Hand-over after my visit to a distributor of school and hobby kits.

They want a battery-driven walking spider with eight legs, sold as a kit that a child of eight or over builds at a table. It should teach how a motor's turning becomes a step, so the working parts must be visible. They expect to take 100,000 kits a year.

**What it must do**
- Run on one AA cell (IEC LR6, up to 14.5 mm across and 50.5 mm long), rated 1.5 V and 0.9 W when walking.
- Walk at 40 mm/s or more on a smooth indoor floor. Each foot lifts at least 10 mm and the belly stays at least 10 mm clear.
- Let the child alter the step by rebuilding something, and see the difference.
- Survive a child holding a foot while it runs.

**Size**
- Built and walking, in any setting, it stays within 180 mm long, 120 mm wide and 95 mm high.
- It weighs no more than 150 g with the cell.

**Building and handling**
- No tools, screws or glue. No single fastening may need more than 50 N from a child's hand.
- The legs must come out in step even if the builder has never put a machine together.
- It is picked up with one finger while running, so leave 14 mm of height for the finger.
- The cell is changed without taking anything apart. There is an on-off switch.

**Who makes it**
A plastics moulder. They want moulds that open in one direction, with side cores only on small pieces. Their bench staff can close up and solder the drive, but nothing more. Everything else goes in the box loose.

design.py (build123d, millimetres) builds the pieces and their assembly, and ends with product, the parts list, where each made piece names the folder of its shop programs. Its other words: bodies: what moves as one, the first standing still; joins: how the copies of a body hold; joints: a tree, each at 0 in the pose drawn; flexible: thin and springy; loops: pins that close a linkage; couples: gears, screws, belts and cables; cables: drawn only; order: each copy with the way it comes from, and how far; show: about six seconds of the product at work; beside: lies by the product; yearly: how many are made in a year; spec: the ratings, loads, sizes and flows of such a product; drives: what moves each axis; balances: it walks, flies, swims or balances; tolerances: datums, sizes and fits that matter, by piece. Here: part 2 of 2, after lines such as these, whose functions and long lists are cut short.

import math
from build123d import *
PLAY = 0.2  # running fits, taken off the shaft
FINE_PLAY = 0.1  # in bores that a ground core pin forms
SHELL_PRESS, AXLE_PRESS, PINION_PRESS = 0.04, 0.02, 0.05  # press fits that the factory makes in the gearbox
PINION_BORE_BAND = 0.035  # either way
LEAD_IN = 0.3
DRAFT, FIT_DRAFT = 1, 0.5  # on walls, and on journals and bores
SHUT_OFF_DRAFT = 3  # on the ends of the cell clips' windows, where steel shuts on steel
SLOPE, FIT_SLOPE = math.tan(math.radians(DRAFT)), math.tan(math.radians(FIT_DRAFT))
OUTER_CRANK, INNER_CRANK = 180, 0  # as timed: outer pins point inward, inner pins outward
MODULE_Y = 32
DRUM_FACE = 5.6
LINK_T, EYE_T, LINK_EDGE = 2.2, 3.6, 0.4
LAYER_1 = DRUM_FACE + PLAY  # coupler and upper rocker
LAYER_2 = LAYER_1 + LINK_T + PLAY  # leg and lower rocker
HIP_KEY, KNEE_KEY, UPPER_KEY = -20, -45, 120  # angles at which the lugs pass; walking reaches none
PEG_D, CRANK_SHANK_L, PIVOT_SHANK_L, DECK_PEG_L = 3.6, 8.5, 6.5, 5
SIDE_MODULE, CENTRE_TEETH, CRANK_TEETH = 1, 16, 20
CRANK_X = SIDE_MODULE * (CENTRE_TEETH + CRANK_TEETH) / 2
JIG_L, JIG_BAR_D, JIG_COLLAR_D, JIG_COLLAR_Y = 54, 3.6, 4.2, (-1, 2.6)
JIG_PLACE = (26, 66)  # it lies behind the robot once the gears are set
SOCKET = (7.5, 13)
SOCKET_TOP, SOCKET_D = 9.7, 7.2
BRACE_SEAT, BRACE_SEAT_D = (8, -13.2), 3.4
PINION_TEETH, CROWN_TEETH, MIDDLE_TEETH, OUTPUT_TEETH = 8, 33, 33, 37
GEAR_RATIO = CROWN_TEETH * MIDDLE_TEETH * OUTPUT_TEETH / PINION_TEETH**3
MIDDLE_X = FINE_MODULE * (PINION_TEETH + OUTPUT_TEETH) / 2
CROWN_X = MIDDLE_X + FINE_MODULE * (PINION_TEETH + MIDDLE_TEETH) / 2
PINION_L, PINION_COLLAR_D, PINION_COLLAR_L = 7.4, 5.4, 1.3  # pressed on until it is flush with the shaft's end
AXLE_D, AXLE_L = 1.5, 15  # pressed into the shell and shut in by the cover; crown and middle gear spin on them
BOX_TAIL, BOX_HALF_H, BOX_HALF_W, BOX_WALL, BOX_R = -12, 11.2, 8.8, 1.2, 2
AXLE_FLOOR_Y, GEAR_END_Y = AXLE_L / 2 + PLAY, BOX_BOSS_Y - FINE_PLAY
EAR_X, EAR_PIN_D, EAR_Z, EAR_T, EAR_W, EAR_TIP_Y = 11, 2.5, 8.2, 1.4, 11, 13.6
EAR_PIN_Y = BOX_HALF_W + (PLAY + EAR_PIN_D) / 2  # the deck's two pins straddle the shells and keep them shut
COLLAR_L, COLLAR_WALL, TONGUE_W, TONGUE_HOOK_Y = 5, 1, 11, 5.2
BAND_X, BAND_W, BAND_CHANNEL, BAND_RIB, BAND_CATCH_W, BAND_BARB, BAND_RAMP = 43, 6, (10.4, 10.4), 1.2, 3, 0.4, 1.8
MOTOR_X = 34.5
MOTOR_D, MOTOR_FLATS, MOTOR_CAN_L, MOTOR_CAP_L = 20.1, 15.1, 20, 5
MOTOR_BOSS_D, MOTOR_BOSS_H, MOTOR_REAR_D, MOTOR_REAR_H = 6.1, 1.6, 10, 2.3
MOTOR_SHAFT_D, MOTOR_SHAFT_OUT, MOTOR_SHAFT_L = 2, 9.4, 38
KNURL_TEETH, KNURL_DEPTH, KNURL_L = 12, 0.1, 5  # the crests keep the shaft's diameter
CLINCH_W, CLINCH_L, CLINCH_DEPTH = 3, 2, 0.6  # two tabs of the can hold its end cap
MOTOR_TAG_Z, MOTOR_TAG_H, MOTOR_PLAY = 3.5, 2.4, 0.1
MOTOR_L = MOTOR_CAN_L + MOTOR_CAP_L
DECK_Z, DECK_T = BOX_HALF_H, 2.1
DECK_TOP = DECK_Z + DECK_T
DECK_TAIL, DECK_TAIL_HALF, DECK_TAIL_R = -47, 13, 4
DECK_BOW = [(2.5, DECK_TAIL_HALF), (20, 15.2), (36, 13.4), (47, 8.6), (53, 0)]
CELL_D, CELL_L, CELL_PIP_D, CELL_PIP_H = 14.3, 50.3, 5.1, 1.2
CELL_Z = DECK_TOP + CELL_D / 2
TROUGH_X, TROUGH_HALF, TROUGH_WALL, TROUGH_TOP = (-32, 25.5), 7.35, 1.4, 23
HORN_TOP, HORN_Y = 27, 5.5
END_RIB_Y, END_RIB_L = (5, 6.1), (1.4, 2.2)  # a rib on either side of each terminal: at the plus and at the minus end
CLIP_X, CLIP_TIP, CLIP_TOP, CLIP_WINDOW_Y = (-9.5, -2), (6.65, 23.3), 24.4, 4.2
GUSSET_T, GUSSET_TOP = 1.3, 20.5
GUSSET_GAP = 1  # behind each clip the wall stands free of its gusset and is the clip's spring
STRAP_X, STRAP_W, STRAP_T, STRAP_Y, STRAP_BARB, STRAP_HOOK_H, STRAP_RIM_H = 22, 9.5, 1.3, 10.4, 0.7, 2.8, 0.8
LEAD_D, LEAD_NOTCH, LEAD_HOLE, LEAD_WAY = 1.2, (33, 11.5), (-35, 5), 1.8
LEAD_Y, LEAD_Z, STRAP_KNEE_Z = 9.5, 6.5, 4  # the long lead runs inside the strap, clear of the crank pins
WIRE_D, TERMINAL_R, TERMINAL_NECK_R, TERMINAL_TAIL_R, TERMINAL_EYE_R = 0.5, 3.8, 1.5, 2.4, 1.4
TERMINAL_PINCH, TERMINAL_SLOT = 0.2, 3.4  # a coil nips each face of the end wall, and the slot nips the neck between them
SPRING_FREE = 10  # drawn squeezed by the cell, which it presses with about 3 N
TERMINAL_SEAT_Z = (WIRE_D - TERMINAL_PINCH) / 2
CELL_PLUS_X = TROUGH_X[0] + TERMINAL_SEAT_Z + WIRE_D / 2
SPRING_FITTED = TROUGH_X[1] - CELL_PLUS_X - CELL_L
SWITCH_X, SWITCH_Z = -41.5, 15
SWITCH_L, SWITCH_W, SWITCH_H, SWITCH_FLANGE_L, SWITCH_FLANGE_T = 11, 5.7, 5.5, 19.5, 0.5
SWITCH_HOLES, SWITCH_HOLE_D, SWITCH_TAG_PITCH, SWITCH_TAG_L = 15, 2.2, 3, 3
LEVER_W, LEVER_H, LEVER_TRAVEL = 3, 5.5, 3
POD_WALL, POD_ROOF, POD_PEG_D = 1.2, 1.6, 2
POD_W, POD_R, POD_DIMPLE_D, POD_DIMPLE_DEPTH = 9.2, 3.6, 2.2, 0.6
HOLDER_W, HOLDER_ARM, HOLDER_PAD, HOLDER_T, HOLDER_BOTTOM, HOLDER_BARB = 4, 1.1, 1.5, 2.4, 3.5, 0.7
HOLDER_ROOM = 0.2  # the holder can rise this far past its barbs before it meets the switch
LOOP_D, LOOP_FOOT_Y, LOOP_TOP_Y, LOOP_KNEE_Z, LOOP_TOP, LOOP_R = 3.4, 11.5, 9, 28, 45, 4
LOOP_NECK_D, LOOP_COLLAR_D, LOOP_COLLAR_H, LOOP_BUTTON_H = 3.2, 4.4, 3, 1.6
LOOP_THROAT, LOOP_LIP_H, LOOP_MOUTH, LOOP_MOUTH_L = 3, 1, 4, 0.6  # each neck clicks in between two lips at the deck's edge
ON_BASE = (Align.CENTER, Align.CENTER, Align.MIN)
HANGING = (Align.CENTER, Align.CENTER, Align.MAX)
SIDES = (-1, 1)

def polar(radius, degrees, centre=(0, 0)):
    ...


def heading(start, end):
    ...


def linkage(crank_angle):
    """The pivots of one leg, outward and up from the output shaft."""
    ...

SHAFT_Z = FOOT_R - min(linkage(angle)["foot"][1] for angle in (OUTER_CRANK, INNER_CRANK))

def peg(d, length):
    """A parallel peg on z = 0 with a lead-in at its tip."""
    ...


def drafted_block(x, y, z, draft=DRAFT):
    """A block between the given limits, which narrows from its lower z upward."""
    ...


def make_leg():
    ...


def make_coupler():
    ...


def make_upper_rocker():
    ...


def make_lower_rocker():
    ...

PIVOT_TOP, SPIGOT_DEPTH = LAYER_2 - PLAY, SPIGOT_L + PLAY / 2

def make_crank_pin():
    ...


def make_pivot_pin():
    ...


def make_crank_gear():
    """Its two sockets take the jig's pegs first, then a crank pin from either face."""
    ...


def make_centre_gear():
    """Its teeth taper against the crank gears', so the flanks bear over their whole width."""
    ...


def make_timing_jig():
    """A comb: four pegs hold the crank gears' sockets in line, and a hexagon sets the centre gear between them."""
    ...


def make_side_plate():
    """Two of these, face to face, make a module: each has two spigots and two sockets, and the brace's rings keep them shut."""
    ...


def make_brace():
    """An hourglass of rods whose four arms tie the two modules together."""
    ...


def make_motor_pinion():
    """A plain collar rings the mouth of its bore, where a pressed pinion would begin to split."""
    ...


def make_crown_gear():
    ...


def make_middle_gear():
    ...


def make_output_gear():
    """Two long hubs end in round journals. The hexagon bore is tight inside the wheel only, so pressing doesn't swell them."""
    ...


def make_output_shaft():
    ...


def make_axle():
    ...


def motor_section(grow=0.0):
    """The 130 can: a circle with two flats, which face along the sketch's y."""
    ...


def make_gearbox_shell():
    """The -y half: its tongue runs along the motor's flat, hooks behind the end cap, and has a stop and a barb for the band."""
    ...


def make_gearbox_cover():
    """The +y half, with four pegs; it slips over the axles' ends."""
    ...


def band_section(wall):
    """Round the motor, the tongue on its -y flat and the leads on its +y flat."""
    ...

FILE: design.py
def make_motor_band():
    """Pushed over motor and tongue from the end cap; its channel holds the two leads."""
    with BuildPart() as band:
        extrude(band_section(COLLAR_WALL + PLAY / 2), BAND_W / 2, both=True, taper=DRAFT)
        with BuildSketch():
            add(band_section(COLLAR_WALL + BAND_RIB))
            with Locations((BAND_CHANNEL[0] / 2 + 2, 0)):
                Rectangle(MOTOR_D, 2 * MOTOR_D, align=(Align.MIN, Align.CENTER), mode=Mode.SUBTRACT)
            Rectangle(2 * MOTOR_D, MOTOR_D, align=(Align.CENTER, Align.MAX), mode=Mode.SUBTRACT)
        extrude(amount=BAND_RIB / 2, both=True)
        extrude(band_section(0), BAND_W, both=True, mode=Mode.SUBTRACT)
    return band.part


STRAP_SEAT = DECK_TOP + STRAP_RIM_H


def make_strap():
    """A U that holds the gearbox up and its shells shut; its hooks snap through the deck. Built in the product's y and z."""
    foot, bottom = BOX_HALF_W + PLAY / 4, -BOX_HALF_H
    back = STRAP_Y + STRAP_T
    half = [(foot, bottom), (foot, -STRAP_KNEE_Z), (STRAP_Y, STRAP_KNEE_Z), (STRAP_Y, STRAP_SEAT + STRAP_HOOK_H), (back - 0.3, STRAP_SEAT + STRAP_HOOK_H),
            (back + STRAP_BARB, STRAP_SEAT + 0.6), (back + STRAP_BARB, STRAP_SEAT), (back, STRAP_SEAT), (back, STRAP_KNEE_Z),
            (foot + STRAP_T, -STRAP_KNEE_Z), (foot + STRAP_T, bottom - STRAP_T)]
    with BuildPart() as strap:
        with BuildSketch() as profile:
            Polygon(*[(-y, z) for y, z in half], *half[::-1], align=None)
            fillet(profile.vertices().group_by(Axis.Y)[0], 1.8)
            fillet([v for v in profile.vertices() if abs(v.Y - bottom) < 0.01], 0.6)
        extrude(amount=STRAP_W / 2, both=True, taper=DRAFT / 2)
    return strap.part


# ---------------------------------------------------------------- deck and its fittings

def switch_recess():
    with BuildPart() as recess:
        with BuildSketch(Plane.XY.offset(DECK_Z)):
            with Locations((SWITCH_X, 0)):
                RectangleRounded(SWITCH_W + 2 * PLAY, SWITCH_FLANGE_L + 2 * PLAY, 1.2)
        extrude(amount=SWITCH_Z - DECK_Z, taper=DRAFT)
        with Locations((SWITCH_X, 0, SWITCH_Z)), GridLocations(0, SWITCH_HOLES, 1, 2):  # pegs for the flange's holes
            Cylinder(POD_PEG_D / 2, SWITCH_FLANGE_T, align=HANGING, mode=Mode.SUBTRACT)
    return recess.part


def clip_windows():
    """Through the trough's floor, for the steel that forms the undersides of the two cell clips."""
    wall_y = TROUGH_HALF + (TROUGH_TOP - DECK_TOP) * SLOPE + 0.05
    root_z = CLIP_TIP[1] - (wall_y - CLIP_TIP[0])
    lean = (root_z - DECK_Z) * SLOPE / 2
    spread = (CLIP_TIP[1] - DECK_Z) * math.tan(math.radians(SHUT_OFF_DRAFT))
    ends = (CLIP_X[0] - spread, CLIP_X[1] + spread)
    with BuildPart() as windows:
        with BuildSketch(Plane.YZ.offset(ends[0])):
            Polygon((CLIP_WINDOW_Y, DECK_Z), (wall_y + lean, DECK_Z), (wall_y, root_z), CLIP_TIP, (CLIP_WINDOW_Y + 1, CLIP_TIP[1]), align=None)
        extrude(amount=ends[1] - ends[0])
        add(drafted_block(ends, (0, DECK_TAIL_HALF), (DECK_Z, CLIP_TOP), SHUT_OFF_DRAFT), mode=Mode.INTERSECT)
        mirror(about=Plane.XZ)
    return windows.part


def outrigger(gap):
    """Toward +y: a plain peg for a module's socket, and the gusset on whose end the socket stops."""
    root, socket_face = TROUGH_HALF + TROUGH_WALL / 2, MODULE_Y - SOCKET_TOP
    wall, peg_top = TROUGH_HALF + TROUGH_WALL, SOCKET[1] + PEG_D / 2
    with BuildPart() as arm:
        with BuildSketch(Plane.YZ):
            Polygon((root, SOCKET[1]), (socket_face, SOCKET[1]), (socket_face, peg_top + 0.7), (wall, GUSSET_TOP), (root, GUSSET_TOP), align=None)
            if gap:
                Polygon((root, SOCKET[1]), (wall + gap, SOCKET[1]), (wall + gap + (GUSSET_TOP - SOCKET[1]) * SLOPE, GUSSET_TOP), (root, GUSSET_TOP), align=None, mode=Mode.SUBTRACT)
        extrude(amount=GUSSET_T, both=True)
        with BuildSketch(Plane.XY.offset(SOCKET[1])):
            Rectangle(GUSSET_T, 2 * MODULE_Y)
        extrude(amount=GUSSET_TOP - SOCKET[1], taper=DRAFT, mode=Mode.INTERSECT)
        with Locations(Location((0, root, SOCKET[1]), (-90, 0, 0))):
            add(peg(PEG_D, socket_face + DECK_PEG_L - root))
    return arm.part


def loop_notch(width):
    """Toward +y: a seat for the neck of a foot, and a way of that width which flares out of the deck's edge."""
    edge, flare = DECK_TAIL_HALF, LOOP_MOUTH / 2
    half = [(width / 2, LOOP_FOOT_Y), (width / 2, edge - LOOP_MOUTH_L), (flare, edge), (flare, edge + 1)]
    with BuildSketch() as notch:
        Polygon(*half, *[(-x, y) for x, y in half[::-1]], align=None)
        with Locations((0, LOOP_FOOT_Y)):
            Circle((LOOP_NECK_D + FINE_PLAY) / 2)
    return notch.sketch


def make_deck():
    trough_mid, trough_l = sum(TROUGH_X) / 2, TROUGH_X[1] - TROUGH_X[0]
    outer_half = TROUGH_HALF + TROUGH_WALL
    slot, slot_top = TERMINAL_SLOT / 2, TERMINAL_SLOT / 2 + (TROUGH_TOP - CELL_Z) * FIT_SLOPE
    with BuildPart() as trough:
        with BuildSketch(Plane.XY.offset(DECK_TOP)):
            with Locations((trough_mid, 0)):
                RectangleRounded(trough_l + 2 * TROUGH_WALL, 2 * outer_half, 1)
        extrude(amount=HORN_TOP - DECK_TOP, taper=DRAFT / 2)
        with BuildSketch(Plane.XY.offset(DECK_TOP)):
            with Locations((trough_mid, 0)):
                Rectangle(trough_l - 2 * (CELL_Z - DECK_TOP) * SLOPE / 2 - 0.1, 2 * TROUGH_HALF)
        extrude(amount=HORN_TOP - DECK_TOP, taper=-DRAFT / 2, mode=Mode.SUBTRACT)
        with BuildSketch(Plane.YZ) as horns:  # each end wall rises in two horns, with the terminal's slot between them
            Polygon((-outer_half, DECK_TOP), (outer_half, DECK_TOP), (outer_half, TROUGH_TOP), (HORN_Y, HORN_TOP), (slot_top, TROUGH_TOP),
                    (slot, CELL_Z), (-slot, CELL_Z), (-slot_top, TROUGH_TOP), (-HORN_Y, HORN_TOP), (-outer_half, TROUGH_TOP), align=None)
            fillet(horns.vertices().group_by(Axis.Y)[-1], 1)
            with Locations((0, CELL_Z)):
                Circle(slot, mode=Mode.SUBTRACT)
        extrude(amount=trough_l, both=True, mode=Mode.INTERSECT)
        with BuildSketch(Plane.XZ):
            with Locations((trough_mid, TROUGH_TOP)):
                Rectangle(trough_l, HORN_TOP, align=(Align.CENTER, Align.MIN))
        extrude(amount=outer_half, both=True, mode=Mode.SUBTRACT)
        for x, inward, length in zip(TROUGH_X, (1, -1), END_RIB_L):
            for side in SIDES:
                add(drafted_block((x - inward * LEAD_IN, x + inward * length), [side * y for y in END_RIB_Y], (DECK_TOP, TROUGH_TOP), FIT_DRAFT))
    with BuildPart() as deck:
        with BuildSketch(Plane.XY.offset(DECK_Z)) as outline:
            with BuildLine():
                Polyline((DECK_BOW[0][0], -DECK_TAIL_HALF), (DECK_TAIL, -DECK_TAIL_HALF), (DECK_TAIL, DECK_TAIL_HALF), DECK_BOW[0])
                Spline(*DECK_BOW, *[(x, -y) for x, y in DECK_BOW[-2::-1]], tangents=((1, 0), (-1, 0)))
            make_face()
            fillet(outline.vertices().group_by(Axis.X)[0], DECK_TAIL_R)
        extrude(amount=DECK_T)
        fillet(deck.faces().sort_by(Axis.Z)[-1].edges(), LEAD_IN)
        with BuildPart() as pod:
            with BuildSketch(Plane.XY.offset(DECK_TOP)):
                with Locations((SWITCH_X, 0)):
                    RectangleRounded(POD_W, SWITCH_FLANGE_L + 2 * (PLAY + POD_WALL), POD_R)
            extrude(amount=SWITCH_Z + POD_ROOF - DECK_TOP, taper=DRAFT)
            fillet(pod.faces().sort_by(Axis.Z)[-1].edges(), 0.8)
            with Locations((SWITCH_X, 0, SWITCH_Z + POD_ROOF)), GridLocations(0, SWITCH_HOLES, 1, 2):
                Cylinder(POD_DIMPLE_D / 2, POD_DIMPLE_DEPTH, align=HANGING, mode=Mode.SUBTRACT)
        add(trough.part)
        with BuildSketch(Plane.YZ.offset(CLIP_X[0])):
            for side in SIDES:
                clip = [(outer_half - 0.3, TROUGH_TOP - 1.5), (outer_half - 0.3, CLIP_TOP), (TROUGH_HALF + PLAY, CLIP_TOP), (CLIP_TIP[0], CLIP_TIP[1] + 0.3), CLIP_TIP]
                Polygon(*[(side * y, z) for y, z in clip][::side], align=None)
        extrude(amount=CLIP_X[1] - CLIP_X[0])
        for x, gap in ((-SOCKET[0], GUSSET_GAP), (SOCKET[0], 0)):
            with Locations((x, 0)), PolarLocations(0, 2):
                add(outrigger(gap))
        slot_mid, slot_w = STRAP_Y + (STRAP_T - STRAP_BARB) / 2, STRAP_T + STRAP_BARB + PLAY
        with BuildSketch(Plane.XY.offset(DECK_TOP)):  # the rim round each slot runs into the trough's wall
            with GridLocations(0, 2 * slot_mid, 1, 2), Locations((STRAP_X, 0)):
                RectangleRounded(STRAP_W + 2.6, slot_w + 2.8, 1)
        extrude(amount=STRAP_RIM_H)
        with Locations(*[Location((EAR_X, side * EAR_PIN_Y, DECK_Z), (180, 0, 0)) for side in SIDES]):
            add(peg(EAR_PIN_D, DECK_Z - EAR_Z + LEAD_IN))
        with BuildSketch(Plane.XY.offset(DECK_Z)):
            for side in SIDES:
                with Locations((STRAP_X, side * slot_mid)):
                    Rectangle(STRAP_W + 2 * PLAY, slot_w)
            with PolarLocations(0, 2):
                add(loop_notch(LOOP_THROAT))
            with Locations((LEAD_NOTCH[0], LEAD_NOTCH[1] + 2)):
                SlotCenterToCenter(4, LEAD_WAY, rotation=90)
            with Locations(LEAD_HOLE):
                SlotCenterToCenter(2, LEAD_WAY, rotation=90)
        extrude(amount=STRAP_SEAT - DECK_Z, mode=Mode.SUBTRACT)
        with BuildSketch(Plane.XY.offset(DECK_Z)):
            with PolarLocations(0, 2):
                add(loop_notch(LOOP_NECK_D + PLAY))
        extrude(amount=DECK_T - LOOP_LIP_H, mode=Mode.SUBTRACT)
        with BuildSketch(Plane.XY.offset(SWITCH_Z)):
            with Locations((SWITCH_X, 0)):
                Rectangle(LEVER_W + 1, LEVER_W + LEVER_TRAVEL + 1)
        extrude(amount=POD_ROOF, mode=Mode.SUBTRACT)
        with BuildSketch(Plane.XY.offset(DECK_TOP)):  # a window in each end of the pod for the holder's hooks
            with Locations((SWITCH_X, 0)), GridLocations(0, SWITCH_FLANGE_L + 2 * POD_WALL, 1, 2):
                Rectangle(HOLDER_W + 2 * PLAY, 2 * POD_WALL)
        extrude(amount=SWITCH_Z + POD_ROOF - DECK_TOP, taper=-DRAFT, mode=Mode.SUBTRACT)
        add(switch_recess(), mode=Mode.SUBTRACT)
        add(clip_windows(), mode=Mode.SUBTRACT)
    return deck.part


def make_switch_holder():
    """A stirrup whose pads carry the switch and whose arms hook over the deck. Built in the product's y and z."""
    outer, floor = SWITCH_FLANGE_L / 2, HOLDER_BOTTOM + HOLDER_T
    top, pad_top, pad = SWITCH_Z - SWITCH_FLANGE_T - HOLDER_ROOM, SWITCH_Z - SWITCH_H - HOLDER_ROOM, SWITCH_L / 2
    half = [(outer, HOLDER_BOTTOM), (outer, DECK_TOP), (outer + HOLDER_BARB, DECK_TOP), (outer + HOLDER_BARB, DECK_TOP + LEAD_IN), (outer - PLAY / 2, top),
            (outer - HOLDER_ARM, top), (outer - HOLDER_ARM, floor), (pad, floor), (pad, pad_top), (pad - HOLDER_PAD, pad_top), (pad - HOLDER_PAD, floor)]
    with BuildPart() as holder:
        with BuildSketch() as profile:
            Polygon(*half, *[(-y, z) for y, z in half[::-1]], align=None)
            fillet(profile.vertices().group_by(Axis.Y)[1], 0.6)
            fillet(profile.vertices().group_by(Axis.Y)[0], 1.5)
        extrude(amount=HOLDER_W / 2, both=True)
    return holder.part


def make_loop():
    """The carrying loop; the neck of each foot clicks into a notch in the deck's edge, and its button bears under the deck. Built in the product's y and z."""
    half = [(LOOP_FOOT_Y, DECK_TOP + LOOP_COLLAR_H / 2), (LOOP_FOOT_Y, LOOP_KNEE_Z), (LOOP_TOP_Y, LOOP_TOP)]
    button = DECK_Z - PLAY / 2
    with BuildPart() as foot:
        with BuildSketch() as profile:
            Polygon((0, button - LOOP_BUTTON_H), (LOOP_NECK_D / 2 - LEAD_IN, button - LOOP_BUTTON_H), (LOOP_COLLAR_D / 2, button - 0.6), (LOOP_COLLAR_D / 2, button),
                    (LOOP_NECK_D / 2, button), (LOOP_NECK_D / 2, DECK_TOP), (LOOP_COLLAR_D / 2, DECK_TOP), (LOOP_COLLAR_D / 2, DECK_TOP + LOOP_COLLAR_H), (0, DECK_TOP + LOOP_COLLAR_H), align=None)
            fillet(profile.vertices().group_by(Axis.Y)[-1].sort_by(Axis.X)[-1], 1.2)
        revolve(axis=Axis.Y)
    with BuildPart() as loop:
        with BuildLine() as path:
            FilletPolyline(*half, *[(-y, z) for y, z in half[::-1]], radius=LOOP_R)
        with BuildSketch(Plane(origin=(*half[0], 0), x_dir=(0, 0, 1), z_dir=(0, 1, 0))):
            Circle(LOOP_D / 2)
        sweep(path=path.wire())
        with GridLocations(2 * LOOP_FOOT_Y, 0, 2, 1):
            add(foot.part)
    return loop.part


# ---------------------------------------------------------------- bought electrics

def make_motor_can():
    with BuildPart() as can:
        extrude(motor_section(), -MOTOR_CAN_L)
        fillet(can.faces().sort_by(Axis.Z)[-1].edges(), 0.9)
        Cylinder(MOTOR_BOSS_D / 2, MOTOR_BOSS_H, align=ON_BASE)
        with Locations((0, 0, -MOTOR_CAN_L)), PolarLocations(MOTOR_D / 2 - CLINCH_DEPTH, 2):
            Box(CLINCH_DEPTH / 2, CLINCH_W - PLAY, CLINCH_L, align=(Align.MIN, Align.CENTER, Align.MAX))
        Cylinder(MOTOR_SHAFT_D / 2 + 0.02, 2 * MOTOR_SHAFT_L, mode=Mode.SUBTRACT)
    return can.part


def make_motor_end_cap():
    with BuildPart() as cap:
        with BuildSketch(Plane.XY.offset(-MOTOR_CAN_L)):
            add(motor_section(-0.1))
        extrude(amount=-MOTOR_CAP_L)
        with Locations((0, 0, -MOTOR_L)):
            Cylinder(MOTOR_REAR_D / 2, MOTOR_REAR_H, align=HANGING)
        fillet(cap.faces().sort_by(Axis.Z)[0].edges(), 0.6)
        with Locations((0, 0, -MOTOR_CAN_L)), PolarLocations(MOTOR_D / 2 - CLINCH_DEPTH, 2):
            Box(CLINCH_DEPTH, CLINCH_W, MOTOR_CAP_L, align=(Align.MIN, Align.CENTER, Align.MAX), mode=Mode.SUBTRACT)
        with Locations(*[(side * MOTOR_TAG_Z, MOTOR_FLATS / 2, MOTOR_CAP_L / 2 - MOTOR_L) for side in SIDES]):
            Box(0.4, 2 * MOTOR_TAG_H, 2)  # solder tags
        Cylinder(MOTOR_SHAFT_D / 2 + 0.02, 2 * MOTOR_SHAFT_L, mode=Mode.SUBTRACT)
    return cap.part


def make_motor_shaft():
    with BuildPart() as shaft:
        with Locations((0, 0, MOTOR_SHAFT_OUT)):
            Cylinder(MOTOR_SHAFT_D / 2, MOTOR_SHAFT_L, align=HANGING)
        chamfer(shaft.edges().filter_by(GeomType.CIRCLE), 0.2)
        with BuildSketch(Plane.XY.offset(MOTOR_SHAFT_OUT - 1)):
            with PolarLocations(MOTOR_SHAFT_D / 2, KNURL_TEETH):
                RegularPolygon(KNURL_DEPTH, 4)
        extrude(amount=-KNURL_L, mode=Mode.SUBTRACT)
    return shaft.part


def make_switch_body():
    """z = 0 is the top of the flange; the lever slides along y."""
    with BuildPart() as body:
        with BuildSketch():
            RectangleRounded(SWITCH_W, SWITCH_FLANGE_L, 1.5)
            with GridLocations(0, SWITCH_HOLES, 1, 2):
                Circle(SWITCH_HOLE_D / 2, mode=Mode.SUBTRACT)
        extrude(amount=-SWITCH_FLANGE_T)
        Box(SWITCH_W, SWITCH_L, SWITCH_H, align=HANGING)
        Box(LEVER_W + PLAY, LEVER_W + LEVER_TRAVEL, 2, align=HANGING, mode=Mode.SUBTRACT)
        with Locations((0, 0, -SWITCH_H)), GridLocations(0, SWITCH_TAG_PITCH, 1, 3):
            Box(1.5, 0.4, SWITCH_TAG_L, align=HANGING)
    return body.part


def make_switch_lever():
    with BuildPart() as lever:  # at the off end of its travel
        with Locations((0, -LEVER_TRAVEL / 2, -1.95)):
            Box(LEVER_W, LEVER_W, LEVER_H + 1.95, align=ON_BASE)
        chamfer(lever.faces().sort_by(Axis.Z)[-1].edges(), LEAD_IN)
    return lever.part


def make_cell():
    with BuildPart() as cell:
        Cylinder(CELL_D / 2, CELL_L - CELL_PIP_H, align=ON_BASE)
        chamfer(cell.edges().filter_by(GeomType.CIRCLE), 0.4)
        Cylinder(CELL_PIP_D / 2, CELL_L, align=ON_BASE)
    return cell.part


TERMINAL_TAIL_Z = TERMINAL_PINCH - TROUGH_WALL - WIRE_D / 2
TERMINAL_EYE_Z = TERMINAL_TAIL_Z - 1.2 - TERMINAL_EYE_R


def terminal(coils):
    """One wire: the coils (turn, radius, z) toward the cell, a neck through the end wall, a turn behind it and an eye for the lead."""
    last = coils[-1][0]
    rows = [*coils, (last + 3, TERMINAL_NECK_R, TERMINAL_TAIL_Z), (last + 4, TERMINAL_TAIL_R, TERMINAL_TAIL_Z)]
    points = []
    for a, b in zip(rows, rows[1:]):
        steps = round(8 * (b[0] - a[0]))
        for k in range(steps):
            turn, radius, z = (u + (v - u) * k / steps for u, v in zip(a, b))
            points.append((*polar(radius, 360 * (turn - rows[-1][0])), z))
    points += [(TERMINAL_TAIL_R, 0, TERMINAL_TAIL_Z - 0.1), (TERMINAL_TAIL_R - 0.8, 0.9, TERMINAL_TAIL_Z - 0.7)]
    for angle in range(90, 406, 45):
        x, z = polar(TERMINAL_EYE_R, angle, (0, TERMINAL_EYE_Z))
        points.append((x, 0.6 - (angle - 90) / 300, z))
    with BuildPart() as wire:
        with BuildLine() as path:
            Spline(*points)
        with BuildSketch(Plane(origin=path.line @ 0, z_dir=path.line % 0)):
            Circle(WIRE_D / 2)
        sweep(path=path.line, is_frenet=True)
    return wire.part


def make_minus_spring():
    face, seat = SPRING_FITTED - WIRE_D / 2, TERMINAL_SEAT_Z
    return terminal([(0, 1.6, face), (0.75, 1.8, face), (4.25, TERMINAL_R, seat + WIRE_D / 2), (4.75, TERMINAL_R, seat), (6, TERMINAL_NECK_R, seat)])


def make_plus_terminal():
    return terminal([(0, TERMINAL_R, TERMINAL_SEAT_Z), (3, TERMINAL_NECK_R, TERMINAL_SEAT_Z)])


# ---------------------------------------------------------------- where things stand

def at(x, y, z):
    """A point given from the middle of the output shaft."""
    return [x, y, SHAFT_Z + z]


def stand(x, y, z, x_dir=(1, 0, 0), z_dir=(0, 0, 1)):
    return Location(Plane(at(x, y, z), x_dir, z_dir))


X_AXIS, Y_AXIS = [1, 0, 0], [0, 1, 0]
MOTOR_PLACE = dict(x_dir=(0, 0, 1), z_dir=(-1, 0, 0))
ACROSS = dict(x_dir=(0, 1, 0), z_dir=(1, 0, 0))
FACES = [(side, face) for side in SIDES for face in SIDES]  # each module's two faces
CRANKS = [(side, end) for side in SIDES for end in SIDES]
LEGS = [(side, face, end) for side, face in FACES for end in SIDES]


def pivots(leg):
    side, face, end = leg
    return linkage(OUTER_CRANK if face == side else INNER_CRANK)


def pivot_at(leg, name, layer):
    side, face, end = leg
    x, z = pivots(leg)[name]
    return at(end * x, side * MODULE_Y + face * layer, z)


def link_place(leg, start, toward, layer, normal=None):
    """A link from one pivot toward another; its pins point away from the plate."""
    origin = pivot_at(leg, start, layer)
    return Location(Plane(origin, Vector(pivot_at(leg, toward, layer)) - Vector(origin), (0, normal or leg[1], 0)))


def pin_place(leg, pivot, layer, tab):
    return Location(Plane(pivot_at(leg, pivot, layer), tab, (0, leg[1], 0)))


MID_1, MID_2 = LAYER_1 + LINK_T / 2, LAYER_2 + EYE_T / 2

if __name__ == "__main__":
    side_plate, crank_gear, centre_gear, axle = make_side_plate(), make_crank_gear(), make_centre_gear(), make_axle()
    claw_leg, coupler, upper_rocker, lower_rocker = make_leg(), make_coupler(), make_upper_rocker(), make_lower_rocker()
    crank_pin, pivot_pin = make_crank_pin(), make_pivot_pin()
    assembly = Compound(children=[
        stand(0, 0, 0) * make_deck(),  # Deck-1
        stand(0, 0, 0, **ACROSS) * make_loop(),  # Carrying loop-1
        stand(0, 0, BRACE_SEAT[1]) * make_brace(),  # Brace-1
        stand(STRAP_X, 0, 0, **ACROSS) * make_strap(),  # Gearbox strap-1
        stand(SWITCH_X, 0, 0, **ACROSS) * make_switch_holder(),  # Switch holder-1
        stand(SWITCH_X, 0, SWITCH_Z) * make_switch_body(),  # Switch body-1
        stand(SWITCH_X, 0, SWITCH_Z) * make_switch_lever(),  # Switch lever-1
        stand(CELL_PLUS_X + CELL_L, 0, CELL_Z, **MOTOR_PLACE) * make_cell(),  # Cell-1
        stand(TROUGH_X[1], 0, CELL_Z, x_dir=(0, 1, 0), z_dir=(-1, 0, 0)) * make_minus_spring(),  # Minus spring contact-1
        stand(TROUGH_X[0], 0, CELL_Z, **ACROSS) * make_plus_terminal(),  # Plus contact-1
        stand(0, 0, 0, z_dir=(0, -1, 0)) * make_gearbox_shell(),  # Gearbox shell-1
        stand(0, 0, 0, z_dir=Y_AXIS) * make_gearbox_cover(),  # Gearbox cover-1
        stand(MOTOR_X, 0, 0, **MOTOR_PLACE) * make_motor_can(),  # Motor can-1
        stand(MOTOR_X, 0, 0, **MOTOR_PLACE) * make_motor_end_cap(),  # Motor end cap-1
        stand(MOTOR_X, 0, 0, **MOTOR_PLACE) * make_motor_shaft(),  # Motor shaft-1
        stand(BAND_X + BAND_W / 2, 0, 0, **MOTOR_PLACE) * make_motor_band(),  # Motor band-1
        stand(MOTOR_X - MOTOR_SHAFT_OUT + PINION_L, 0, 0, **MOTOR_PLACE) * make_motor_pinion(),  # Motor pinion-1
        stand(CROWN_X, 0, 0, z_dir=Y_AXIS) * make_crown_gear(),  # Crown gear-1
        stand(MIDDLE_X, 0, 0, z_dir=Y_AXIS) * make_middle_gear(),  # Middle gear-1
        *[stand(x, -AXLE_FLOOR_Y, 0, z_dir=Y_AXIS) * axle for x in (CROWN_X, MIDDLE_X)],  # Axle
        stand(0, 0, 0, z_dir=Y_AXIS) * make_output_gear(),  # Output gear-1
        stand(0, 0, 0, z_dir=Y_AXIS) * make_output_shaft(),  # Output shaft-1
        *[stand(0, side * MODULE_Y, 0, (-face, 0, 0), (0, face, 0)) * side_plate for side, face in FACES],  # Side plate
        *[stand(0, side * MODULE_Y, 0, z_dir=Y_AXIS) * centre_gear for side in SIDES],  # Centre gear
        *[stand(end * CRANK_X, side * MODULE_Y, 0, z_dir=Y_AXIS) * crank_gear for side, end in CRANKS],  # Crank gear
        *[pin_place(leg, "pin", DRUM_FACE, (0, 0, 1)) * crank_pin for leg in LEGS],  # Crank pin
        *[pin_place(leg, "lower", PIVOT_TOP, X_AXIS) * pivot_pin for leg in LEGS],  # Pivot pin
        *[link_place(leg, "pin", "knee", MID_1) * coupler for leg in LEGS],  # Coupler
        *[link_place(leg, "upper", "hip", MID_1) * upper_rocker for leg in LEGS],  # Upper rocker
        *[link_place(leg, "lower", "elbow", MID_2) * lower_rocker for leg in LEGS],  # Lower rocker
        *[link_place(leg, "hip", "knee", MID_2, normal=-leg[2]) * claw_leg for leg in LEGS],  # Leg
        Location((*JIG_PLACE, JIG_COLLAR_D / 2)) * make_timing_jig(),  # Timing jig-1
    ])


# ---------------------------------------------------------------- the product

def hinge(name, on, moves, point, axis=Y_AXIS):
    return {"name": name, "type": "hinge", "on": on, "moves": moves, "at": point, "axis": axis}


def number(items, item):
    return items.index(item) + 1


def twist_on(leg, copy, pivot, turn):
    """A bayonet: the piece leaves by turning (upward on the outer side is positive) until the lugs pass, then along the pin."""
    side, face, end = leg
    way = face if copy.startswith(("@", "Lower")) else -face
    return {"put": [copy], "turn": {"at": pivot_at(leg, pivot, MID_1), "axis": [0, -end, 0], "angle": turn}, "from": [0, way, 0], "travel": 15}


def leg_steps(leg):
    n, p = number(LEGS, leg), pivots(leg)
    thigh, rocker = heading(p["hip"], p["knee"]), heading(p["upper"], p["hip"])
    link, lower = heading(p["pin"], p["knee"]), heading(p["lower"], p["elbow"])
    return [
        {"group": f"leg set {n}", "steps": [
            {"put": [f"Leg-{n}"]},
            twist_on(leg, f"Upper rocker-{n}", "hip", thigh + HIP_KEY - rocker),
            twist_on(leg, f"Coupler-{n}", "knee", thigh + KNEE_KEY + 180 - link),
            twist_on(leg, f"Lower rocker-{n}", "elbow", link - lower)]},
        twist_on(leg, f"@leg set {n}", "upper", UPPER_KEY - rocker),
        {"put": [f"Pivot pin-{n}", f"Crank pin-{n}"], "from": [0, leg[1], 0], "travel": 20}]


def module_steps(side):
    """The three gears go into the plate on the timing jig, which is then drawn off. The finished module goes onto the shaft unturned:
    arrows level, outer crank pins inward, and the shaft's corners level too."""
    n = number(SIDES, side)
    steps = [
        {"put": [f"Side plate-{number(FACES, (side, -side))}"]},
        {"put": [f"Crank gear-{number(CRANKS, (side, end))}" for end in SIDES], "from": [0, side, 0], "travel": 20},
        {"put": [f"Centre gear-{n}"], "from": [0, side, 0], "travel": 20},
        {"put": [f"Side plate-{number(FACES, (side, side))}"], "from": [0, side, 0], "travel": 20},
        *[step for leg in LEGS if leg[0] == side for step in leg_steps(leg)]]
    return [{"group": f"module {n}", "steps": steps}, {"put": [f"@module {n}"], "from": [0, side, 0], "travel": 40}]


def lead(colour, *points):
    return {"d": LEAD_D, "finish": f"{colour} plastic", "through": [["frame", at(*point), list(way)] for point, way in points]}


def moulded(folder, finish, material="ABS"):
    return {"folder": folder, "material": material, "finish": finish}


# The ABS is the transparent grade, tinted in the melt
VIOLET, SMOKE, FROSTED, GREEN = "#5343d0 translucent plastic", "clear #6e6a72 plastic", "#b9b7be translucent plastic", "#6fcf2c plastic"

# The motor's data sheet, and what it gives on one cell through the gearbox
VOLTS, IDLE_RPM, IDLE_AMPS = 1.5, 11000, 0.18
LOCKED_AMPS, MOTOR_TORQUE = 2.1, 0.0005  # on a stiff supply; N m at best efficiency
SUPPLY_OHMS, GEAR_EFFICIENCY = 0.3, 0.6  # cell, contacts, leads and PTC; three moulded stages
MOTOR_OHMS = VOLTS / LOCKED_AMPS
TORQUE_PER_AMP = (VOLTS - IDLE_AMPS * MOTOR_OHMS) / (IDLE_RPM * math.pi / 30)
RATED_AMPS, STALL_AMPS = IDLE_AMPS + MOTOR_TORQUE / TORQUE_PER_AMP, VOLTS / (MOTOR_OHMS + SUPPLY_OHMS)
MOTOR_STALL = (STALL_AMPS - IDLE_AMPS) * TORQUE_PER_AMP
RATED_SPEED = math.degrees((VOLTS - RATED_AMPS * (MOTOR_OHMS + SUPPLY_OHMS)) / TORQUE_PER_AMP) / GEAR_RATIO  # 90 rpm; unloaded it makes 135
MOTOR = f"small brushed DC motor 130, {VOLTS} V, {IDLE_RPM} rpm and {IDLE_AMPS} A without load, knurled shaft, PTC fuse in the end cap (holds 0.65 A, trips at 1.3 A)"
SWITCH = "miniature slide switch SPDT with flange, 3 mm travel, silver-plated contacts, 3 A at 6 V DC"
TAG_X = MOTOR_X + MOTOR_L - MOTOR_CAP_L / 2
SWITCH_TAG_Z = SWITCH_Z - SWITCH_H - SWITCH_TAG_L / 2
EYE_REACH = TERMINAL_EYE_R - TERMINAL_EYE_Z
DOWN, UP = [0, 0, -1], [0, 0, 1]

product = {
    "name": "Spider Robot eight-legged walking kit",
    "yearly": 100000,

    "pieces": {
        "Deck": moulded("deck", VIOLET),
        "Carrying loop": moulded("carrying_loop", VIOLET),
        "Brace": moulded("brace", VIOLET),
        "Gearbox strap": moulded("gearbox_strap", VIOLET),
        "Switch holder": moulded("switch_holder", VIOLET),
        "Side plate": moulded("side_plate", VIOLET),
        "Centre gear": moulded("centre_gear", VIOLET),
        "Crank gear": moulded("crank_gear", VIOLET),
        "Timing jig": moulded("timing_jig", VIOLET),
        "Crank pin": moulded("crank_pin", VIOLET),
        "Pivot pin": moulded("pivot_pin", VIOLET),
        "Coupler": moulded("coupler", FROSTED),
        "Upper rocker": moulded("upper_rocker", FROSTED),
        "Lower rocker": moulded("lower_rocker", FROSTED),
        "Leg": moulded("leg", SMOKE),
        "Gearbox shell": moulded("gearbox_shell", "clear"),
        "Gearbox cover": moulded("gearbox_cover", "clear"),
        "Motor band": moulded("motor_band", "clear"),
        "Motor pinion": moulded("motor_pinion", "white plastic", "acetal (POM)"),
        "Crown gear": moulded("crown_gear", GREEN, "acetal (POM)"),
        "Middle gear": moulded("middle_gear", GREEN, "acetal (POM)"),
        "Output gear": moulded("output_gear", GREEN, "acetal (POM)"),
        "Output shaft": {"folder": "output_shaft", "material": "cold-heading steel C10C", "finish": "nickel"},
        "Axle": {"bought": f"plain steel toy gear axle {AXLE_D} h9 x {AXLE_L}, length within 0.1, polished", "material": "steel", "finish": "steel", "grams": 0.2},
        "Motor can": {"bought": MOTOR, "material": "steel", "finish": "zinc steel", "grams": 15},
        "Motor end cap": {"bought": MOTOR, "material": "PA6", "finish": "white plastic", "grams": 1.5},
        "Motor shaft": {"bought": MOTOR, "material": "steel", "finish": "steel", "grams": 0.9},
        "Switch body": {"bought": SWITCH, "material": "steel", "finish": "blackened steel", "grams": 0.9},
        "Switch lever": {"bought": SWITCH, "material": "acetal (POM)", "finish": "black plastic", "grams": 0.1},
        "Cell": {"bought": "CELL AA", "material": "steel", "finish": "steel", "grams": 23},  # alkaline; the buyer supplies it
        "Minus spring contact": {"bought": f"conical battery spring contact for AA with wire eye, nickel plated, free length {SPRING_FREE}",
                                 "material": "spring steel", "finish": "nickel", "grams": 0.25, "flexible": True},
        "Plus contact": {"bought": "flat spiral battery contact for AA with wire eye, nickel plated",
                         "material": "spring steel", "finish": "nickel", "grams": 0.2, "flexible": True},
    },
    "bodies": {
        "frame": [],
        "switch lever": ["Switch lever-1"],
        "rotor": ["Motor shaft-1", "Motor pinion-1"],
        "crown gear": ["Crown gear-1"],
        "middle gear": ["Middle gear-1"],
        "output shaft": ["Output shaft-1", "Output gear-1", "Centre gear-1", "Centre gear-2"],
        **{f"crank {n}": [f"Crank gear-{n}", *[f"Crank pin-{number(LEGS, (side, face, end))}" for face in SIDES]] for n, (side, end) in enumerate(CRANKS, 1)},
        **{f"{link.lower()} {n}": [f"{link}-{n}"] for n in range(1, len(LEGS) + 1) for link in ("Coupler", "Lower rocker", "Upper rocker", "Leg")},
    },
    "joins": [
        ["Motor pinion-1", "Motor shaft-1", "press"],
        ["Axle-1", "Gearbox shell-1", "press"],
        ["Axle-2", "Gearbox shell-1", "press"],
        ["Output gear-1", "Output shaft-1", "press"],
        ["Gearbox cover-1", "Gearbox shell-1", "press"],
        ["Motor band-1", "Motor can-1", "press"],
        ["Motor band-1", "Gearbox shell-1", "snap"],
        ["Switch holder-1", "Deck-1", "snap"],
        ["Gearbox strap-1", "Deck-1", "snap"],
        ["Carrying loop-1", "Deck-1", "snap"],
        ["Minus spring contact-1", "Deck-1", "clamp"],
        ["Plus contact-1", "Deck-1", "clamp"],
        ["Cell-1", "Deck-1", "snap"],
        *[[f"Side plate-{number(FACES, (side, side))}", f"Side plate-{number(FACES, (side, -side))}", "press"] for side in SIDES],
        *[[f"Side plate-{number(FACES, (side, -side))}", "Deck-1", "press"] for side in SIDES],
        *[["Brace-1", f"Side plate-{number(FACES, (side, side))}", "snap"] for side in SIDES],
        *[[f"Crank pin-{n}", f"Crank gear-{number(CRANKS, (side, end))}", "press"] for n, (side, face, end) in enumerate(LEGS, 1)],
        *[[f"Pivot pin-{n}", f"Side plate-{number(FACES, (side, face))}", "press"] for n, (side, face, end) in enumerate(LEGS, 1)],
    ],
    "joints": [
        {"name": "switch", "type": "slide", "on": "frame", "moves": "switch lever", "at": at(SWITCH_X, 0, SWITCH_Z), "axis": Y_AXIS, "range": [0, LEVER_TRAVEL]},
        hinge("output", "frame", "output shaft", at(0, 0, 0)),
        hinge("middle", "frame", "middle gear", at(MIDDLE_X, 0, 0)),
        hinge("crown", "frame", "crown gear", at(CROWN_X, 0, 0)),
        hinge("motor", "frame", "rotor", at(MOTOR_X, 0, 0), X_AXIS),
        *[hinge(f"crank {n}", "frame", f"crank {n}", at(end * CRANK_X, side * MODULE_Y, 0)) for n, (side, end) in enumerate(CRANKS, 1)],
        *[joint for n, leg in enumerate(LEGS, 1) for joint in (
            hinge(f"crank pin {n}", f"crank {number(CRANKS, (leg[0], leg[2]))}", f"coupler {n}", pivot_at(leg, "pin", MID_1)),
            hinge(f"lower pivot {n}", "frame", f"lower rocker {n}", pivot_at(leg, "lower", MID_2)),
            hinge(f"upper pivot {n}", "frame", f"upper rocker {n}", pivot_at(leg, "upper", MID_1)),
            hinge(f"knee {n}", f"coupler {n}", f"leg {n}", pivot_at(leg, "knee", MID_2)))],
    ],
    "loops": [loop for n, leg in enumerate(LEGS, 1) for loop in (
        {"between": [f"coupler {n}", f"lower rocker {n}"], "at": pivot_at(leg, "elbow", MID_2), "axis": Y_AXIS},
        {"between": [f"leg {n}", f"upper rocker {n}"], "at": pivot_at(leg, "hip", MID_2), "axis": Y_AXIS})],
    "couples": [
        {"follows": "middle", "drive": "output", "ratio": -OUTPUT_TEETH / PINION_TEETH, "between": ["Middle gear-1", "Output gear-1"]},
        {"follows": "crown", "drive": "middle", "ratio": -MIDDLE_TEETH / PINION_TEETH, "between": ["Crown gear-1", "Middle gear-1"]},
        {"follows": "motor", "drive": "crown", "ratio": CROWN_TEETH / PINION_TEETH, "between": ["Motor pinion-1", "Crown gear-1"]},
        *[{"follows": f"crank {n}", "drive": "output", "ratio": -CENTRE_TEETH / CRANK_TEETH, "between": [f"Crank gear-{n}", f"Centre gear-{number(SIDES, side)}"]}
          for n, (side, end) in enumerate(CRANKS, 1)],
    ],
    "drives": [{"joint": "output", "by": ["Motor can-1", "Motor shaft-1"], "rated": round(MOTOR_TORQUE * GEAR_RATIO * GEAR_EFFICIENCY, 3),
                "peak": round(MOTOR_STALL * GEAR_RATIO * GEAR_EFFICIENCY, 3), "speed": round(RATED_SPEED), "brake": False}],
    "balances": True,
    "beside": ["Timing jig-1"],
    "tolerances": {"Motor pinion": {"features": [{"at": [0, 0, PINION_L / 2], "d": MOTOR_SHAFT_D - PINION_PRESS, "size": [-PINION_BORE_BAND, PINION_BORE_BAND]}]}},
    # One rail: the AA cell, 1.5 V; 0.18 A without load, 0.6 A at rated torque, 1.5 A at the start or stalled, until the motor's PTC trips.
    # There is no board. The 3 A switch is the only stop, and the 26 AWG leads bear 2.2 A.
    # The leads are soldered to the motor's and the switch's tags, and twisted onto the contacts' eyes.
    # Cell plus > plus contact > short red lead > switch > long red lead > motor > black lead > minus spring > cell minus.
    "cables": [
        lead("red", ((TROUGH_X[0] - EYE_REACH + TERMINAL_EYE_R, TERMINAL_EYE_R, CELL_Z), (0.3, 1, 0)), ((LEAD_HOLE[0], LEAD_HOLE[1] + 0.5, DECK_TOP + 2), DOWN),
             ((LEAD_HOLE[0], LEAD_HOLE[1], DECK_Z), DOWN), ((SWITCH_X + 0.75, 0, SWITCH_TAG_Z), (-1, -0.5, 0))),
        lead("red", ((SWITCH_X + 0.75, SWITCH_TAG_PITCH, SWITCH_TAG_Z - 1), (1, 0.2, -0.2)), ((BOX_TAIL, LEAD_Y, LEAD_Z), X_AXIS), ((STRAP_X + STRAP_W / 2, LEAD_Y, LEAD_Z), X_AXIS),
             ((BAND_X - 1, LEAD_Y, MOTOR_TAG_Z), X_AXIS), ((TAG_X - 1, LEAD_Y, MOTOR_TAG_Z), X_AXIS)),
        lead("black", ((TAG_X - 1, LEAD_Y, -MOTOR_TAG_Z), (-1, 0, 0)), ((BAND_X - 1, LEAD_Y, -MOTOR_TAG_Z), (-1, 0, 0)),
             ((LEAD_NOTCH[0] + 1, LEAD_NOTCH[1] + 0.6, 4), (-0.2, 0, 1)), ((LEAD_NOTCH[0], LEAD_NOTCH[1] + 0.6, DECK_TOP - 1), UP),
             ((LEAD_NOTCH[0], 6, CELL_Z), (-0.2, -1, 0)), ((TROUGH_X[1] + EYE_REACH, 0, CELL_Z), (-1, -0.7, 0))),
    ],
    "order": [
        {"put": ["Deck-1"]},
        {"put": ["Switch body-1", "Switch lever-1"], "from": DOWN, "travel": 20},
        {"put": ["Switch holder-1"], "from": DOWN, "travel": 20},
        {"group": "gearbox", "steps": [
            {"put": ["Gearbox shell-1"]},
            {"put": ["Axle-1", "Axle-2"], "from": Y_AXIS, "travel": 20},  # pressed to the floors of their holes
            {"group": "output", "steps": [{"put": ["Output shaft-1"]}, {"put": ["Output gear-1"], "from": Y_AXIS, "travel": 50}]},  # to the press's stop; 1 mm either way does no harm
            {"put": ["@output"], "from": Y_AXIS, "travel": 50},
            {"put": ["Crown gear-1"], "from": Y_AXIS, "travel": 25},
            {"put": ["Middle gear-1"], "from": Y_AXIS, "travel": 25},
            {"group": "motor", "steps": [{"put": ["Motor can-1", "Motor end cap-1", "Motor shaft-1"]}, {"put": ["Motor pinion-1"], "from": [-1, 0, 0], "travel": 15}]},
            {"put": ["@motor"], "from": Y_AXIS, "travel": 50},
            {"put": ["Gearbox cover-1"], "from": Y_AXIS, "travel": 50},
            {"put": ["Motor band-1"], "from": X_AXIS, "travel": 25}]},
        {"put": ["@gearbox"], "from": DOWN, "travel": 30},
        {"put": ["Gearbox strap-1"], "from": DOWN, "travel": 35},
        {"put": ["Minus spring contact-1", "Plus contact-1"], "from": UP, "travel": 20},  # with the leads already twisted onto their eyes
        {"put": ["Carrying loop-1"], "from": UP, "travel": 25},  # lowered with its legs sprung 3 mm outward; a thumb then clicks each neck in through its throat
        *[step for side in SIDES for step in module_steps(side)],
        {"put": ["Brace-1"], "from": DOWN, "travel": 25},
        {"put": ["Cell-1"], "path": [[0, 0, CELL_D + 0.5], [100, 0, 0]]},  # it slides under the loop and is tilted in against the spring
        {"put": ["Timing jig-1"], "from": UP, "travel": 20},
    ],
    "show": [
        {"move": {"switch": LEVER_TRAVEL}, "seconds": 0.5},
        {"move": {"output": 6 * 360 * CRANK_TEETH / CENTRE_TEETH}, "seconds": 5, "steady": True},
        {"move": {"switch": 0}, "seconds": 0.5},
    ],
    "spec": {"size": [155, 105, 75], "grams": 110, "volts": VOLTS, "watts": round(VOLTS * RATED_AMPS, 1)},
}
